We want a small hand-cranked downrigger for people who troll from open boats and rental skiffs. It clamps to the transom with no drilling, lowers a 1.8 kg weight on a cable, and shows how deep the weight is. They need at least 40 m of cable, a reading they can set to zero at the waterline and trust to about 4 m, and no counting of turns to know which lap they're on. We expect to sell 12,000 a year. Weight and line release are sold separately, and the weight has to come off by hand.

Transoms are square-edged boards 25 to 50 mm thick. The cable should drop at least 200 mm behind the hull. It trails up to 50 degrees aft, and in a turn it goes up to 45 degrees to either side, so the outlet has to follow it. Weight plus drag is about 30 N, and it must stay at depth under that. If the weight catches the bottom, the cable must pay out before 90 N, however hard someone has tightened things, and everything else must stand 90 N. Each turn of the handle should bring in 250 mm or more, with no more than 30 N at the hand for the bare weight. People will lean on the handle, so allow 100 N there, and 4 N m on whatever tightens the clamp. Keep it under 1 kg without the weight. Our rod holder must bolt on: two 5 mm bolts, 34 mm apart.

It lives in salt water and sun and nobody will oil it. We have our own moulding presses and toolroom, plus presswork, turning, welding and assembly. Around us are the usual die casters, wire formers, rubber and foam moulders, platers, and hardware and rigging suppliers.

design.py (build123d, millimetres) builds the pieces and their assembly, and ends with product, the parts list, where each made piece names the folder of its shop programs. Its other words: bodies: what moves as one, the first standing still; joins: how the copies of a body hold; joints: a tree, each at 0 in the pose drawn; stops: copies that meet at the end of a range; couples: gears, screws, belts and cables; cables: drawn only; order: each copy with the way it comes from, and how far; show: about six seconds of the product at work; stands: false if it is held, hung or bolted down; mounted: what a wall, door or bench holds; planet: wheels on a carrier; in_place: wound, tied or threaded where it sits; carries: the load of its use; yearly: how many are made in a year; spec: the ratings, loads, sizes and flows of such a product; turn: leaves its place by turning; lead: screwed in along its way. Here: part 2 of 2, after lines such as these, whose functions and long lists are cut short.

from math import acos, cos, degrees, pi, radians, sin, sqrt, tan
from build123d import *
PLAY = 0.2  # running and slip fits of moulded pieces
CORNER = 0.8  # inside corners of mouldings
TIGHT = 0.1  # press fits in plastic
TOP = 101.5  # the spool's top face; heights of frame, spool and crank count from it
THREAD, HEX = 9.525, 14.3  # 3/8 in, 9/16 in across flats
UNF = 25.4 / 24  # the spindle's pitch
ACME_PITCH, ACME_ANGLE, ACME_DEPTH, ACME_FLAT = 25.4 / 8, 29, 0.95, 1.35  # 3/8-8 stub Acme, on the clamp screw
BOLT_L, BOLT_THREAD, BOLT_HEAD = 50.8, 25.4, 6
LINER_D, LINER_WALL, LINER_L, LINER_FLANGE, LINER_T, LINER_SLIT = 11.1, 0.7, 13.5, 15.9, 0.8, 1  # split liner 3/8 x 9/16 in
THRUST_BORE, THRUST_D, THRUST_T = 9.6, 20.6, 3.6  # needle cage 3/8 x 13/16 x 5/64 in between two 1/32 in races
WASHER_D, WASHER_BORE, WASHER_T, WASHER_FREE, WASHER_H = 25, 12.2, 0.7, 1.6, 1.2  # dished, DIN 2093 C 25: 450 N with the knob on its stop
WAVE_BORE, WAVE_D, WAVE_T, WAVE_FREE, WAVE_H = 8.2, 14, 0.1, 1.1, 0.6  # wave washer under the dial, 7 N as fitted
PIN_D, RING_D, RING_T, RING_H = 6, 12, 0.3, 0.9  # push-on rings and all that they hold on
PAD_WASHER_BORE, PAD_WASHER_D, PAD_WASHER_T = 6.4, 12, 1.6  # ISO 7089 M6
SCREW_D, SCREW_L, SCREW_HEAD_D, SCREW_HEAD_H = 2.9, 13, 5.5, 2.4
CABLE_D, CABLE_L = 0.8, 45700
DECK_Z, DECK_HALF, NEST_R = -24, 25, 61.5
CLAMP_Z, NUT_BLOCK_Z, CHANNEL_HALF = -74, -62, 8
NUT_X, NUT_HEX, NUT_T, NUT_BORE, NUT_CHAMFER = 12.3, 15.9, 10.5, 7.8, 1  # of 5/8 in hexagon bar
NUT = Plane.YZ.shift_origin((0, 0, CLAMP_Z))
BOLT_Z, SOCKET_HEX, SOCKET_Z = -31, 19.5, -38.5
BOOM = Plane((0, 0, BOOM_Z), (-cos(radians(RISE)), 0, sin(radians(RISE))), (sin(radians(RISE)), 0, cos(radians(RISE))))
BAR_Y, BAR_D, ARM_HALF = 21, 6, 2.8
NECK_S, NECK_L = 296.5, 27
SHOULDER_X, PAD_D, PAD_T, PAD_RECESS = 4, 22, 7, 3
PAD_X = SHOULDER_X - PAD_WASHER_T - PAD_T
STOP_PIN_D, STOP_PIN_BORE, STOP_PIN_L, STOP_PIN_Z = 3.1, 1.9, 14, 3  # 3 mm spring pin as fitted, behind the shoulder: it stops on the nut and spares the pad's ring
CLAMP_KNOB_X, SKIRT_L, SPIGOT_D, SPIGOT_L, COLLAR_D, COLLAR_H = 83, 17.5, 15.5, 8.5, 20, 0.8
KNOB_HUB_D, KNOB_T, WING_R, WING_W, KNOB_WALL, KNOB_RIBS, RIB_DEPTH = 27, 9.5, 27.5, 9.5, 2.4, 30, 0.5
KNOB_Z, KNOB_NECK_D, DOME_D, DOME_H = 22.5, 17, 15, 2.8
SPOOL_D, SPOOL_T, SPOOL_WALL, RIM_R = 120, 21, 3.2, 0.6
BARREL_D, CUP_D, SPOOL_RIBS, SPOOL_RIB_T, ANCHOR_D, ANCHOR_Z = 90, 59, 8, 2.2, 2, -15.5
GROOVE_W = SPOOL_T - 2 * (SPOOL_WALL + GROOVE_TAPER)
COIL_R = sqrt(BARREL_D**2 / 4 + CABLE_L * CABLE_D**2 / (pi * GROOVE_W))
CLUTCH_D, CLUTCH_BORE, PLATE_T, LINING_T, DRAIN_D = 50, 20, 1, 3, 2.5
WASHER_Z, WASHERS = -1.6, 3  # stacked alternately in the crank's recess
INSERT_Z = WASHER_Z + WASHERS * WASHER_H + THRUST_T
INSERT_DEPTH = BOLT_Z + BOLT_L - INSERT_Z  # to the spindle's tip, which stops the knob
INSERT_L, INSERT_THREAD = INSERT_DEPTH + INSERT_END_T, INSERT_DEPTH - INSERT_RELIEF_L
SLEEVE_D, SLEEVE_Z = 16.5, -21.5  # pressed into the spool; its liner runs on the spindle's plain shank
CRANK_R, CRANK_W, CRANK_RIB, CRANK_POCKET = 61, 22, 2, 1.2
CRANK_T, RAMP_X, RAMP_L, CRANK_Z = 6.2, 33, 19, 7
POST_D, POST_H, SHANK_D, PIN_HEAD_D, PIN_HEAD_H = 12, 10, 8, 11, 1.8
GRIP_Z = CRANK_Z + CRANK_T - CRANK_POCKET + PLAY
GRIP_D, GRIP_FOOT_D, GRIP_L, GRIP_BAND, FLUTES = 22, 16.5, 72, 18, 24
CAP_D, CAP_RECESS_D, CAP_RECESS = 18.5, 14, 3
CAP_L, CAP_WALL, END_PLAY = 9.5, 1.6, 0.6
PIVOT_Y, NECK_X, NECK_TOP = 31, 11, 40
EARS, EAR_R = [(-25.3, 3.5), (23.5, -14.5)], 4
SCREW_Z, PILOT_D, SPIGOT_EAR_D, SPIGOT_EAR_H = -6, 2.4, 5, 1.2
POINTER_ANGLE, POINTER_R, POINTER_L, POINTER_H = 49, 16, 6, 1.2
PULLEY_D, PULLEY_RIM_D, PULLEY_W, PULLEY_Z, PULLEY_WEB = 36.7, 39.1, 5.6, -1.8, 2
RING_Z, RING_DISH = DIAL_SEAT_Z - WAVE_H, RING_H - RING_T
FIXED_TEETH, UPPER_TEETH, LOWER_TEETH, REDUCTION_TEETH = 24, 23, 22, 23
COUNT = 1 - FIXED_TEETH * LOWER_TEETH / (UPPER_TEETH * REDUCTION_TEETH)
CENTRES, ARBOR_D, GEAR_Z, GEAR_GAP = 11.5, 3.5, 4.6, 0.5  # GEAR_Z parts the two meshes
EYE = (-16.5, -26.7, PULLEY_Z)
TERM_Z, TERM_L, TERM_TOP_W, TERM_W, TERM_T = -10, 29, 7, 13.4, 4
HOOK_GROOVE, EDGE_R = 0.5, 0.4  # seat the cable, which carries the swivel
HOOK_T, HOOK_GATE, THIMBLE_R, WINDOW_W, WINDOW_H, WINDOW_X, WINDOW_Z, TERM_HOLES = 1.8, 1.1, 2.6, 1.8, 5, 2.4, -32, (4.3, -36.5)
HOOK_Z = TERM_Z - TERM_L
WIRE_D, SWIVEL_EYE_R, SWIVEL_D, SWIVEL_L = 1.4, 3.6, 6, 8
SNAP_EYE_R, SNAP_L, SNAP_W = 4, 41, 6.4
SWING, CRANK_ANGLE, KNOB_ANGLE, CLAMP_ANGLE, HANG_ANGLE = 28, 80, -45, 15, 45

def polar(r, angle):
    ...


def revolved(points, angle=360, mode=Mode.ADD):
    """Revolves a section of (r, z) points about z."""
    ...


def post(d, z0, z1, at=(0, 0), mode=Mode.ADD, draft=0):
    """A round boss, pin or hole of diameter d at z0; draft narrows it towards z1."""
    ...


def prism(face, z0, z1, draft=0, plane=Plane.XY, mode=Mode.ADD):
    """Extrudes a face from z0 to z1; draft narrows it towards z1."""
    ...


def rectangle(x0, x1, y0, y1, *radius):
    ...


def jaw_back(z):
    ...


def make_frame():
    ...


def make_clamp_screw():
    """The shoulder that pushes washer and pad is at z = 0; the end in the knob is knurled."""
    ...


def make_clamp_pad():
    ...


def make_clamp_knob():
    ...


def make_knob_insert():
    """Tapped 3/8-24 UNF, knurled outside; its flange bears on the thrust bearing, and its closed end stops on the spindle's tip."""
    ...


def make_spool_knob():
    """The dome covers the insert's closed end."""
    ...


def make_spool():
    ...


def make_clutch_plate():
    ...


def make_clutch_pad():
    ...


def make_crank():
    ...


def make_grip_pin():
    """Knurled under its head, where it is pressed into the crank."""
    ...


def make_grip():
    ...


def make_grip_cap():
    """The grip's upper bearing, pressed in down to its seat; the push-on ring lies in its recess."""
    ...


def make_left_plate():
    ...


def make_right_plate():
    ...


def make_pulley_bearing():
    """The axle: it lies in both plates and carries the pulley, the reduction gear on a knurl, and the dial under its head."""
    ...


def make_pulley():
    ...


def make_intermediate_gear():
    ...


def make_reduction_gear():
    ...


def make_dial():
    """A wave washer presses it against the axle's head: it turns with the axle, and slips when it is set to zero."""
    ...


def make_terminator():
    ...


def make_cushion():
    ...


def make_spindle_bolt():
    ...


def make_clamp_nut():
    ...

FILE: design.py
def make_liner():
    with BuildPart() as liner:
        post(LINER_FLANGE, -LINER_T, 0)
        post(LINER_D, 0, LINER_L)
        post(LINER_D - 2 * LINER_WALL, -LINER_T, LINER_L, mode=Mode.SUBTRACT)
        prism(rectangle(0, LINER_FLANGE, -LINER_SLIT / 2, LINER_SLIT / 2), -LINER_T, LINER_L, mode=Mode.SUBTRACT)  # takes up the nylon's swelling
    return liner.part

def make_thrust_washer():
    """Dished, so that the brake can be feathered and keeps its setting; the knob stops before the stack is flat, so the brake slips under 90 N of pull."""
    with BuildPart() as washer:
        revolved([(WASHER_D / 2, 0), (WASHER_D / 2, WASHER_T), (WASHER_BORE / 2, WASHER_H), (WASHER_BORE / 2, WASHER_H - WASHER_T)])
    return washer.part


def make_dial_spring():
    wave = (WAVE_H - WAVE_T) / 2
    rim = lambda d: Edge.make_spline([(*polar(d / 2, angle), wave + wave * cos(radians(3 * angle))) for angle in range(0, 360, 10)], periodic=True)
    with BuildPart() as washer:
        extrude(Face.make_surface_from_curves(rim(WAVE_BORE), rim(WAVE_D)), amount=WAVE_T, dir=(0, 0, 1))
    return washer.part


def make_thrust_bearing():
    with BuildPart() as bearing:
        post(THRUST_D, 0, THRUST_T)
        post(THRUST_BORE, 0, THRUST_T, mode=Mode.SUBTRACT)
    return bearing.part


def make_pad_washer():
    with BuildPart() as washer:
        post(PAD_WASHER_D, 0, PAD_WASHER_T)
        post(PAD_WASHER_BORE, 0, PAD_WASHER_T, mode=Mode.SUBTRACT)
    return washer.part


def make_stop_pin():
    with BuildPart() as pin:
        post(STOP_PIN_D, -STOP_PIN_L / 2, STOP_PIN_L / 2)
        post(STOP_PIN_BORE, -STOP_PIN_L / 2, STOP_PIN_L / 2, mode=Mode.SUBTRACT)
        prism(rectangle(0, STOP_PIN_D, -0.3, 0.3), -STOP_PIN_L / 2, STOP_PIN_L / 2, mode=Mode.SUBTRACT)
    return pin.part


def make_push_on_ring():
    r, bore, dish = RING_D / 2, (PIN_D - TIGHT) / 2, RING_D / 2 - 1
    with BuildPart() as ring:
        revolved([(r, 0), (r, RING_T), (dish, RING_T), (bore, RING_H), (bore, RING_H - RING_T), (dish, 0)])
        with PolarLocations(bore + 0.5, 6):
            Box(3, 0.8, 3, mode=Mode.SUBTRACT)
    return ring.part


def make_head_screw():
    with BuildPart() as screw:
        revolved([(0, -SCREW_L), (0.3, -SCREW_L), (SCREW_D / 2, 2.3 - SCREW_L), (SCREW_D / 2, 0), (SCREW_HEAD_D / 2, 0), (SCREW_HEAD_D / 2, 1.4), (1.8, SCREW_HEAD_H), (0, SCREW_HEAD_H)])
        with Locations((0, 0, SCREW_HEAD_H)), PolarLocations(0, 2, 0, 180):
            Box(3, 0.7, 2.6, mode=Mode.SUBTRACT)
    return screw.part


def make_cable_coil():
    with BuildPart() as coil:
        low = (-SPOOL_T - GROOVE_W) / 2
        revolved([(BARREL_D / 2, low, CORNER), (COIL_R, low), (COIL_R, low + GROOVE_W), (BARREL_D / 2, low + GROOVE_W, CORNER)])
    return coil.part


SWIVEL_Z = HOOK_Z - TERM_W / 2 + HOOK_T + WIRE_D / 2 + 0.75 - SWIVEL_EYE_R  # middle of the upper eye
SWIVEL_PITCH = SWIVEL_L + 2 * SWIVEL_EYE_R + WIRE_D + 1  # from eye to eye


def make_swivel():
    with BuildPart() as swivel:
        with Locations((0, 0, 0), (0, 0, -SWIVEL_PITCH)):
            Torus(SWIVEL_EYE_R, WIRE_D / 2, rotation=(0, 90, 0))
        post(WIRE_D - 0.2, -SWIVEL_EYE_R, SWIVEL_EYE_R - SWIVEL_PITCH)
        top, r = (SWIVEL_L - SWIVEL_PITCH) / 2, SWIVEL_D / 2
        half = [(0, 0), (r - 0.6, 0), (r, 0.6), (r, 2), (r - 0.3, 2.3), (r, 2.6)]
        revolved([(x, top - z) for x, z in half] + [(x, top - SWIVEL_L + z) for x, z in half[::-1]])
    return swivel.part


def make_snap():
    top, foot = -SNAP_EYE_R, -SNAP_EYE_R - SNAP_L
    with BuildPart() as snap:
        Torus(SNAP_EYE_R, WIRE_D / 2, rotation=(90, 0, 0))
        with BuildLine(Plane.XZ) as wire:
            Line((0, top - 2), (0, foot + SNAP_W / 2))
            ThreePointArc((0, foot + SNAP_W / 2), (SNAP_W / 2, foot), (SNAP_W, foot + SNAP_W / 2))
            Line((SNAP_W, foot + SNAP_W / 2), (SNAP_W, top - 7))
        with BuildSketch(Plane.XY.offset(top - 2)):
            Circle(WIRE_D / 2)
        sweep(path=wire.line)
        post(2.6 * WIRE_D, top, top - 3)
        with BuildSketch(Plane.XY.offset(top - 8.5)), Locations((SNAP_W / 2, 0)):
            SlotCenterToCenter(SNAP_W, WIRE_D + 0.8)
        extrude(amount=2.3)
    return snap.part


SPINDLE = Pos(Z=TOP)
SPOOL = SPINDLE * Rot(Z=CRANK_ANGLE)
GRIP = SPOOL * Pos(CRANK_R, 0, GRIP_Z)
CLAMP = SPINDLE * NUT.location
PIVOT = SPINDLE * BOOM.location * Pos(NECK_S + NECK_X, BAR_Y) * Rot(Z=180) * Rot(X=90 - SWING)
HEAD = PIVOT * Pos(0, -PIVOT_Y)

HANG = Pos((HEAD * Pos(EYE)).position) * Rot(Z=HANG_ANGLE)

if __name__ == "__main__":
    ring, screw, washer = make_push_on_ring(), make_head_screw(), make_thrust_washer()
    assembly = Compound(children=[
        SPINDLE * make_frame(),  # Frame-1
        SPINDLE * Pos(Z=BOLT_Z) * make_spindle_bolt(),  # Spindle bolt-1
        CLAMP * Pos(Z=NUT_X) * make_clamp_nut(),  # Clamp nut-1
        CLAMP * Pos(Z=SHOULDER_X) * make_clamp_screw(),  # Clamp screw-1
        CLAMP * Pos(Z=CLAMP_KNOB_X) * Rot(Z=CLAMP_ANGLE) * make_clamp_knob(),  # Clamp knob-1
        CLAMP * Pos(Z=PAD_X + PAD_T) * make_pad_washer(),  # Pad washer-1
        CLAMP * Pos(Z=SHOULDER_X + STOP_PIN_Z) * Rot(X=90) * make_stop_pin(),  # Stop pin-1
        CLAMP * Pos(Z=PAD_X) * make_clamp_pad(),  # Clamp pad-1
        CLAMP * Pos(Z=PAD_X + PAD_RECESS - PLAY) * Rot(X=180) * ring,  # Push-on ring-1
        SPINDLE * Pos(Z=DECK_Z) * make_clutch_plate(),  # Clutch plate-1
        SPOOL * Pos(Z=DECK_Z + PLATE_T) * make_clutch_pad(),  # Clutch pad-1
        SPOOL * make_spool(),  # Spool-1
        SPOOL * Pos(Z=SLEEVE_Z) * make_liner(),  # Liner bearing-1
        SPOOL * make_cable_coil(),  # Cable-1
        SPOOL * make_crank(),  # Crank-1
        SPOOL * Pos(CRANK_R, 0, CRANK_Z + PIN_HEAD_H) * make_grip_pin(),  # Grip pin-1
        GRIP * make_grip(),  # Grip-1
        GRIP * Pos(Z=GRIP_L) * make_grip_cap(),  # Grip cap-1
        GRIP * Pos(Z=GRIP_L - CAP_RECESS + END_PLAY) * ring,  # Push-on ring-2
        *[SPINDLE * Pos(Z=WASHER_Z + (k + k % 2) * WASHER_H) * Rot(X=180 * k) * washer for k in range(WASHERS)],  # Thrust washer
        SPINDLE * Pos(Z=INSERT_Z - THRUST_T) * make_thrust_bearing(),  # Thrust bearing-1
        SPINDLE * Pos(Z=INSERT_Z) * make_knob_insert(),  # Knob insert-1
        SPINDLE * Pos(Z=KNOB_Z) * Rot(Z=KNOB_ANGLE) * make_spool_knob(),  # Spool knob-1
        HEAD * make_left_plate(),  # Left side plate-1
        HEAD * make_right_plate(),  # Right side plate-1
        *[HEAD * Pos(*ear, SCREW_Z) * Rot(X=180) * screw for ear in EARS],  # Head screw
        HEAD * make_pulley_bearing(),  # Pulley bearing-1
        HEAD * make_pulley(),  # Pulley-1
        HEAD * Pos(X=CENTRES) * make_intermediate_gear(),  # Intermediate gear-1
        HEAD * Rot(Z=180) * make_reduction_gear(),  # Reduction gear-1
        HEAD * Rot(Z=POINTER_ANGLE) * make_dial(),  # Dial-1
        HEAD * Pos(Z=RING_Z) * make_dial_spring(),  # Dial spring-1
        HEAD * Pos(Z=RING_Z) * Rot(X=180) * ring,  # Push-on ring-3
        HANG * make_cushion(),  # Cushion-1
        HANG * make_terminator(),  # Terminator-1
        HANG * Pos(Z=SWIVEL_Z) * make_swivel(),  # Swivel-1
        HANG * Pos(Z=SWIVEL_Z - SWIVEL_PITCH - SWIVEL_EYE_R + WIRE_D - SNAP_EYE_R + 0.05) * make_snap(),  # Snap-1
    ])


def at(place, *point):
    return list((place * Pos(*point)).position)


def way(place, *direction):
    return list((place * Pos(*direction)).position - place.position)


def made(name, material, finish="#54585d plastic", **more):
    return {name: {"folder": name.lower().replace(" ", "_"), "material": material, "finish": finish, **more}}


def bought(name, what, material, finish="stainless steel", **more):
    return {name: {"bought": what, "material": material, "finish": finish, **more}}


def thread(male, pitch, z0, z1):
    return [{"male": male, "d": THREAD, "pitch": pitch, "from": [0, 0, z0], "to": [0, 0, z1]}]


def hinge(name, on, place, point=(0, 0, 0), axis=(0, 0, 1), **more):
    return {"name": name, "type": "hinge", "on": on, "moves": name, "at": at(place, *point), "axis": way(place, *axis), **more}


def put(copy, place, direction, travel):
    return {"put": copy if isinstance(copy, list) else [copy], "from": way(place, *direction), "travel": travel}


NYLON, STAINLESS, SPRING_STEEL, ACETAL = "PA6-GF30", "stainless steel 304", "stainless spring steel 301", "acetal (POM)"
WEIGHT, SNAG = 18, 90  # newtons: the 4 lb trolling weight, and the pull that frame, head and cable end bear
ABOVE, BELOW = (0, 0, 1), (0, 0, -1)
STACK = [f"Thrust washer-{k + 1}" for k in range(WASHERS)]
BRAKE_OFF = 720  # two turns back from the stop free the stack
WIND_R = COIL_R - CABLE_D / 2
CLAMP_OUT = NUT_X - SHOULDER_X - STOP_PIN_Z - STOP_PIN_D / 2
CLAMP_IN = CLAMP_KNOB_X - SKIRT_L - jaw_back(CLAMP_Z + sqrt((KNOB_HUB_D / 2 - 0.5) ** 2 - CHANNEL_HALF**2))
CLAMP_RANGE = [-360 * CLAMP_OUT / ACME_PITCH, 360 * CLAMP_IN / ACME_PITCH]
LEAVES = at(SPOOL, *polar(WIND_R, 176), ANCHOR_Z)
RUN = list((Vector(at(HEAD, 0, PULLEY_D / 2, PULLEY_Z)) - Vector(LEAVES)).normalized())
PULL = Vector(BELOW) - Vector(RUN)  # both runs of the cable bear on the pulley

# The cable's way through the terminator: down the groove, through one hole, round the hook and through the other;
# its tail is nipped under the loaded run, laced through both windows, and ends in the groove under the cushion
(X, Z), FACE, ROUND = TERM_HOLES, TERM_T / 2 + CABLE_D / 2, TERM_W / 2 - HOOK_GROOVE + CABLE_D / 2
BEND = [((X, 0, Z), (0, -1, 0)), ((X + 1, -FACE, Z - 0.4), (1, 0, -0.4)), ((TERM_W / 2 + 0.5, -1.5, Z - 1.5), (0, 1, -1)),
        *[((ROUND * cos(radians(a)), 0, HOOK_Z - ROUND * sin(radians(a))), (-sin(radians(a)), 0, -cos(radians(a)))) for a in (15, 60)]]
LOOP = [((0, 0, TERM_Z), BELOW), ((0, 0, WINDOW_Z), BELOW), ((0.5, FACE, Z + 1), (1, 2, -1)), ((WINDOW_X, FACE + CABLE_D, Z + 0.5), (1, 0, 0)), *BEND,
        *[((-x, y, z), (u, -v, -w)) for (x, y, z), (u, v, w) in BEND[::-1]],
        ((1.5 - X, FACE, Z - 0.5), (1, 0, 0)), ((0.5, FACE, Z - 1), (1, 0, 0)), ((WINDOW_X, FACE, Z + 1), ABOVE), ((WINDOW_X, 0, WINDOW_Z - 2), (0, -1, 0)),
        ((0, -FACE, WINDOW_Z - 2), (-1, 0, 0)), ((-WINDOW_X, 0, WINDOW_Z - 1), (0, 1, 0.5)), ((-1, FACE, WINDOW_Z + 2), (1, 0, 2)),
        ((0, FACE / 2, WINDOW_Z + 6), ABOVE), ((0, FACE / 2, TERM_Z - 2), ABOVE)]

product = {
    "name": "Manual clamp-on fishing downrigger",
    "yearly": 12000,
    "pieces": {
        **made("Frame", NYLON),
        **made("Clamp screw", STAINLESS, "stainless steel"),
        **made("Clamp nut", "brass C360", "brass"),
        **made("Clamp knob", NYLON),
        **made("Clamp pad", NYLON),
        **made("Clutch plate", STAINLESS, "stainless steel"),
        **made("Clutch pad", "cork", "cork"),  # dense, resin-bound friction sheet, 0.35 on steel
        **made("Spool", NYLON),
        **made("Crank", NYLON),
        **made("Grip pin", STAINLESS, "stainless steel"),
        **made("Grip", "PP"),
        **made("Grip cap", "PP"),
        **made("Knob insert", "brass C360", "brass", threads=thread(False, UNF, 0, INSERT_THREAD)),
        **made("Spool knob", NYLON),
        **made("Left side plate", NYLON),
        **made("Right side plate", NYLON),
        **made("Pulley bearing", "brass C260", "brass"),
        **made("Pulley", ACETAL, "white plastic"),
        **made("Intermediate gear", ACETAL, "white plastic"),
        **made("Reduction gear", ACETAL, "white plastic"),
        **made("Dial", "ASA", "white plastic"),
        **made("Cushion", "rubber EPDM", "black rubber"),
        **made("Terminator", "PA6"),  # unfilled, so that the hook gives and lies on the cable's loop
        **bought("Spindle bolt", "hexagon bolt 3/8-24 UNF x 2 in, stainless", STAINLESS, threads=thread(True, UNF, BOLT_L, BOLT_L - BOLT_THREAD)),
        **bought("Thrust washer", f"disc spring DIN 2093 C, {WASHER_D} x {WASHER_BORE} x {WASHER_T}, {WASHER_FREE} high when free, stainless", SPRING_STEEL),
        **bought("Dial spring", f"wave spring washer {WAVE_BORE} x {WAVE_D} x {WAVE_T}, {WAVE_FREE} high when free, stainless", SPRING_STEEL, flexible=True),
        **bought("Push-on ring", "push-on retaining ring for a 6 mm shaft, stainless", SPRING_STEEL),
        **bought("Stop pin", "slotted spring pin 3 x 14 mm, stainless", SPRING_STEEL),
        **bought("Liner bearing", "split flanged nylon liner bearing for a 3/8 in shaft", "PA6", "white plastic"),
        **bought("Thrust bearing", "needle thrust bearing 3/8 x 13/16 in with both races, stainless, greased", "stainless steel 420"),
        **bought("Cable", "stranded stainless wire 0.8 mm x 150 ft, wound", "stainless steel 316", grams=130),
        **bought("Swivel", "snap swivel 150 lb, stainless", STAINLESS),
        **bought("Snap", "snap swivel 150 lb, stainless", STAINLESS),
        "Pad washer": {"bought": "ISO7089 M6", "material": "brass C260", "finish": "brass"},
        "Head screw": {"bought": "TAPPING 2.9x13", "finish": "stainless steel"},
    },
    "bodies": {
        "frame": ["Frame-1", "Spindle bolt-1", "Clamp nut-1", "Clutch plate-1"],
        "clamp": ["Clamp screw-1", "Clamp knob-1", "Stop pin-1", "Push-on ring-1"],
        "pad": ["Clamp pad-1", "Pad washer-1"],
        "spool": ["Spool-1", "Clutch pad-1", "Liner bearing-1", "Cable-1", "Crank-1", "Grip pin-1", "Push-on ring-2", *STACK, "Thrust bearing-1"],  # the bearing's upper race stays with the knob
        "grip": ["Grip-1", "Grip cap-1"],
        "brake": ["Spool knob-1", "Knob insert-1"],
        "head": ["Left side plate-1", "Right side plate-1", "Head screw-1", "Head screw-2"],
        "pulley": ["Pulley-1"],
        "intermediate": ["Intermediate gear-1"],
        "reduction": ["Reduction gear-1", "Pulley bearing-1", "Push-on ring-3", "Dial spring-1"],
        "dial": ["Dial-1"],
        "cable end": ["Terminator-1", "Cushion-1", "Swivel-1", "Snap-1"],  # swivel and snap dangle and turn in their eyes
    },
    "joins": [
        ["Frame-1", "Clamp nut-1", "overmould"],
        ["Frame-1", "Spindle bolt-1", "overmould"],
        ["Clamp knob-1", "Clamp screw-1", "overmould"],
        ["Stop pin-1", "Clamp screw-1", "press"],
        ["Push-on ring-1", "Clamp screw-1", "press"],
        ["Crank-1", "Spool-1", "press"],
        ["Liner bearing-1", "Crank-1", "press"],  # slit and only sprung into its hole; its flange is captive
        ["Cable-1", "Spool-1", "linked"],
        ["Grip pin-1", "Crank-1", "press"],
        ["Grip cap-1", "Grip-1", "press"],
        ["Push-on ring-2", "Grip pin-1", "press"],
        ["Knob insert-1", "Spool knob-1", "press"],
        ["Reduction gear-1", "Pulley bearing-1", "press"],
        ["Push-on ring-3", "Pulley bearing-1", "press"],
        ["Cushion-1", "Terminator-1", "press"],
        ["Swivel-1", "Terminator-1", "snap"],
    ],
    "joints": [
        hinge("clamp", "frame", CLAMP, axis=BELOW, type="screw", pitch=ACME_PITCH, range=CLAMP_RANGE),
        hinge("pad", "clamp", CLAMP),
        hinge("brake", "frame", SPINDLE, type="screw", pitch=UNF, range=[0, 360 * (INSERT_DEPTH + 1) / UNF], comes_out=True),
        hinge("spool", "frame", SPINDLE, axis=BELOW, after={"brake": BRAKE_OFF}, holds_by=["Clutch pad-1", "Clutch plate-1"]),
        hinge("grip", "spool", GRIP),
        hinge("head", "frame", PIVOT, axis=(1, 0, 0), slack=True),
        hinge("pulley", "head", HEAD),
        hinge("intermediate", "pulley", HEAD, (CENTRES, 0, 0)),
        hinge("reduction", "head", HEAD),
        hinge("dial", "reduction", HEAD, holds_by=["Dial spring-1", "Dial-1"]),
        hinge("cable end", "head", HANG, axis=BELOW, type="cord", range=[0, CABLE_L - 700]),  # once the cushion leaves the head, the cable hangs from the pulley's rim
    ],
    "stops": [
        {"joint": "clamp", "at": CLAMP_RANGE[0], "between": ["Stop pin-1", "Clamp nut-1"]},
        {"joint": "clamp", "at": CLAMP_RANGE[1], "between": ["Clamp knob-1", "Frame-1"]},
        {"joint": "brake", "at": 0, "between": ["Knob insert-1", "Spindle bolt-1"]},
        {"joint": "cable end", "at": 0, "between": ["Cushion-1", "Right side plate-1"]},
    ],
    "couples": [
        {"follows": "cable end", "drive": "spool", "ratio": radians(WIND_R), "drum": "Cable-1"},  # on the full spool; an eighth less on the last layer
        {"follows": "pulley", "drive": "spool", "ratio": 2 * WIND_R / PULLEY_D, "cable": True},
        {"follows": "intermediate", "drive": "pulley", "ratio": FIXED_TEETH / UPPER_TEETH, "between": ["Intermediate gear-1", "Left side plate-1"], "planet": True},
        {"follows": "reduction", "drive": "pulley", "ratio": COUNT, "between": ["Reduction gear-1", "Intermediate gear-1"], "planet": True},
    ],
    "cables": [{"d": CABLE_D, "finish": "stainless steel", "through": [
        ["spool", at(SPOOL, SPOOL_WALL - BARREL_D / 2, 0, ANCHOR_Z), way(SPOOL, -1, 0, 0)],
        ["frame", LEAVES, RUN],
        ["head", at(HEAD, NECK_X + 6, PULLEY_D / 2 + 0.5, PULLEY_Z), RUN],
        *[[body, at(HEAD, *polar(PULLEY_D / 2, a), PULLEY_Z), way(HEAD, *polar(1, a + 90), 0)] for body, a in (("head", 90), ("pulley", 135), ("head", 180))],
        ["head", at(HANG, 0, 0, 0), BELOW],
        *[["cable end", at(HANG, *point), way(HANG, *heading)] for point, heading in LOOP],
    ]}],
    "order": [
        {"put": ["Clamp nut-1", "Spindle bolt-1"]},
        put("Frame-1", CLAMP, ABOVE, 15),
        {"group": "clamp screw", "steps": [{"put": ["Clamp screw-1"]}, put("Clamp knob-1", CLAMP, ABOVE, 30)]},
        {**put("@clamp screw", CLAMP, ABOVE, 50), "lead": ACME_PITCH, "at": at(CLAMP, 0, 0, 0)},
        put("Stop pin-1", CLAMP, (0, -1, 0), 20),
        put("Pad washer-1", CLAMP, BELOW, 15),
        put("Clamp pad-1", CLAMP, BELOW, 15),
        put("Push-on ring-1", CLAMP, BELOW, 15),
        put("Clutch plate-1", SPINDLE, ABOVE, 50),
        {"group": "crank", "steps": [{"put": ["Crank-1"]}, put("Liner bearing-1", SPINDLE, BELOW, 20), put("Grip pin-1", SPINDLE, BELOW, 85), put("Grip-1", SPINDLE, ABOVE, 80),
                                     put("Grip cap-1", SPINDLE, ABOVE, 15), put("Push-on ring-2", SPINDLE, ABOVE, 10)]},
        {"group": "spool", "steps": [{"put": ["Spool-1"]}, {"put": ["Cable-1"], "in_place": "wound"}, put("@crank", SPINDLE, ABOVE, 30), put("Clutch pad-1", SPINDLE, BELOW, 10)]},
        put("@spool", SPINDLE, ABOVE, 50),
        *[put(copy, SPINDLE, ABOVE, 25) for copy in STACK],
        put("Thrust bearing-1", SPINDLE, ABOVE, 25),
        {"group": "knob", "steps": [{"put": ["Spool knob-1"]}, put("Knob insert-1", SPINDLE, BELOW, 15)]},
        put("@knob", SPINDLE, ABOVE, 25),
        {"group": "dial", "steps": [{"put": ["Pulley bearing-1"]}, put("Dial-1", HEAD, BELOW, 30), put("Dial spring-1", HEAD, BELOW, 30), put("Push-on ring-3", HEAD, BELOW, 30)]},
        {"group": "counter", "steps": [{"put": ["Left side plate-1"]}, put("@dial", HEAD, ABOVE, 25), put("Intermediate gear-1", HEAD, BELOW, 15),
                                       put("Reduction gear-1", HEAD, BELOW, 20), put("Pulley-1", HEAD, BELOW, 20)]},
        {**put("Right side plate-1", BOOM.location, BELOW, 40), "turn": {"at": at(PIVOT, 0, 0, 0), "axis": way(PIVOT, 1, 0, 0), "angle": SWING - 90}},
        put("@counter", HEAD, ABOVE, 30),
        put(["Head screw-1", "Head screw-2"], HEAD, BELOW, 16),
        {"group": "cable end", "steps": [{"put": ["Terminator-1"]},
                                         {"put": ["Swivel-1", "Snap-1"], "turn": {"at": at(HANG, 0, 0, HOOK_Z - HOOK_GATE / 2), "axis": way(HANG, 0, 1, 0), "angle": 90}, "from": way(HANG, -1, 0, 0), "travel": 15},
                                         put("Cushion-1", HANG, ABOVE, 15)]},
        put("@cable end", HANG, BELOW, 30),
    ],
    "show": [
        {"move": {"clamp": CLAMP_RANGE[1] * 0.55}, "seconds": 1.2},
        {"move": {"dial": 36}, "seconds": 0.4},
        {"move": {"brake": BRAKE_OFF}, "seconds": 0.6},
        {"move": {"spool": 360, "grip": 360}, "seconds": 1.5},
        {"move": {"head": 30}, "seconds": 0.6},
        {"move": {"head": 0}, "seconds": 0.6},
        {"move": {"spool": 0, "grip": 0}, "seconds": 1.5},
        {"move": {"brake": 0}, "seconds": 0.6},
    ],
    "carries": [{"on": ["Snap-1"], "newtons": WEIGHT}],
    "spec": {
        "work": [{"drive": "spool", "by": "hand", "out": "cable end", "newtons": WEIGHT}],
        "loads": [
            {"on": "Pulley-1", "newtons": SNAG * PULL.length, "way": list(PULL.normalized())},
            {"on": "Snap-1", "newtons": SNAG, "way": BELOW},  # the cable's loop bears it, and the hook only lines the loop
            {"joint": "spool", "newton_metres": round(SNAG * WIND_R / 1000, 1)},  # borne by brake and cable; the counter only idles on the cable
            {"joint": "clamp", "newton_metres": 4},
            {"on": "Grip-1", "newtons": 100, "way": way(SPOOL, 0, 1, 0)},
        ],
    },
    "stands": False,
    "mounted": ["Frame-1"],
}
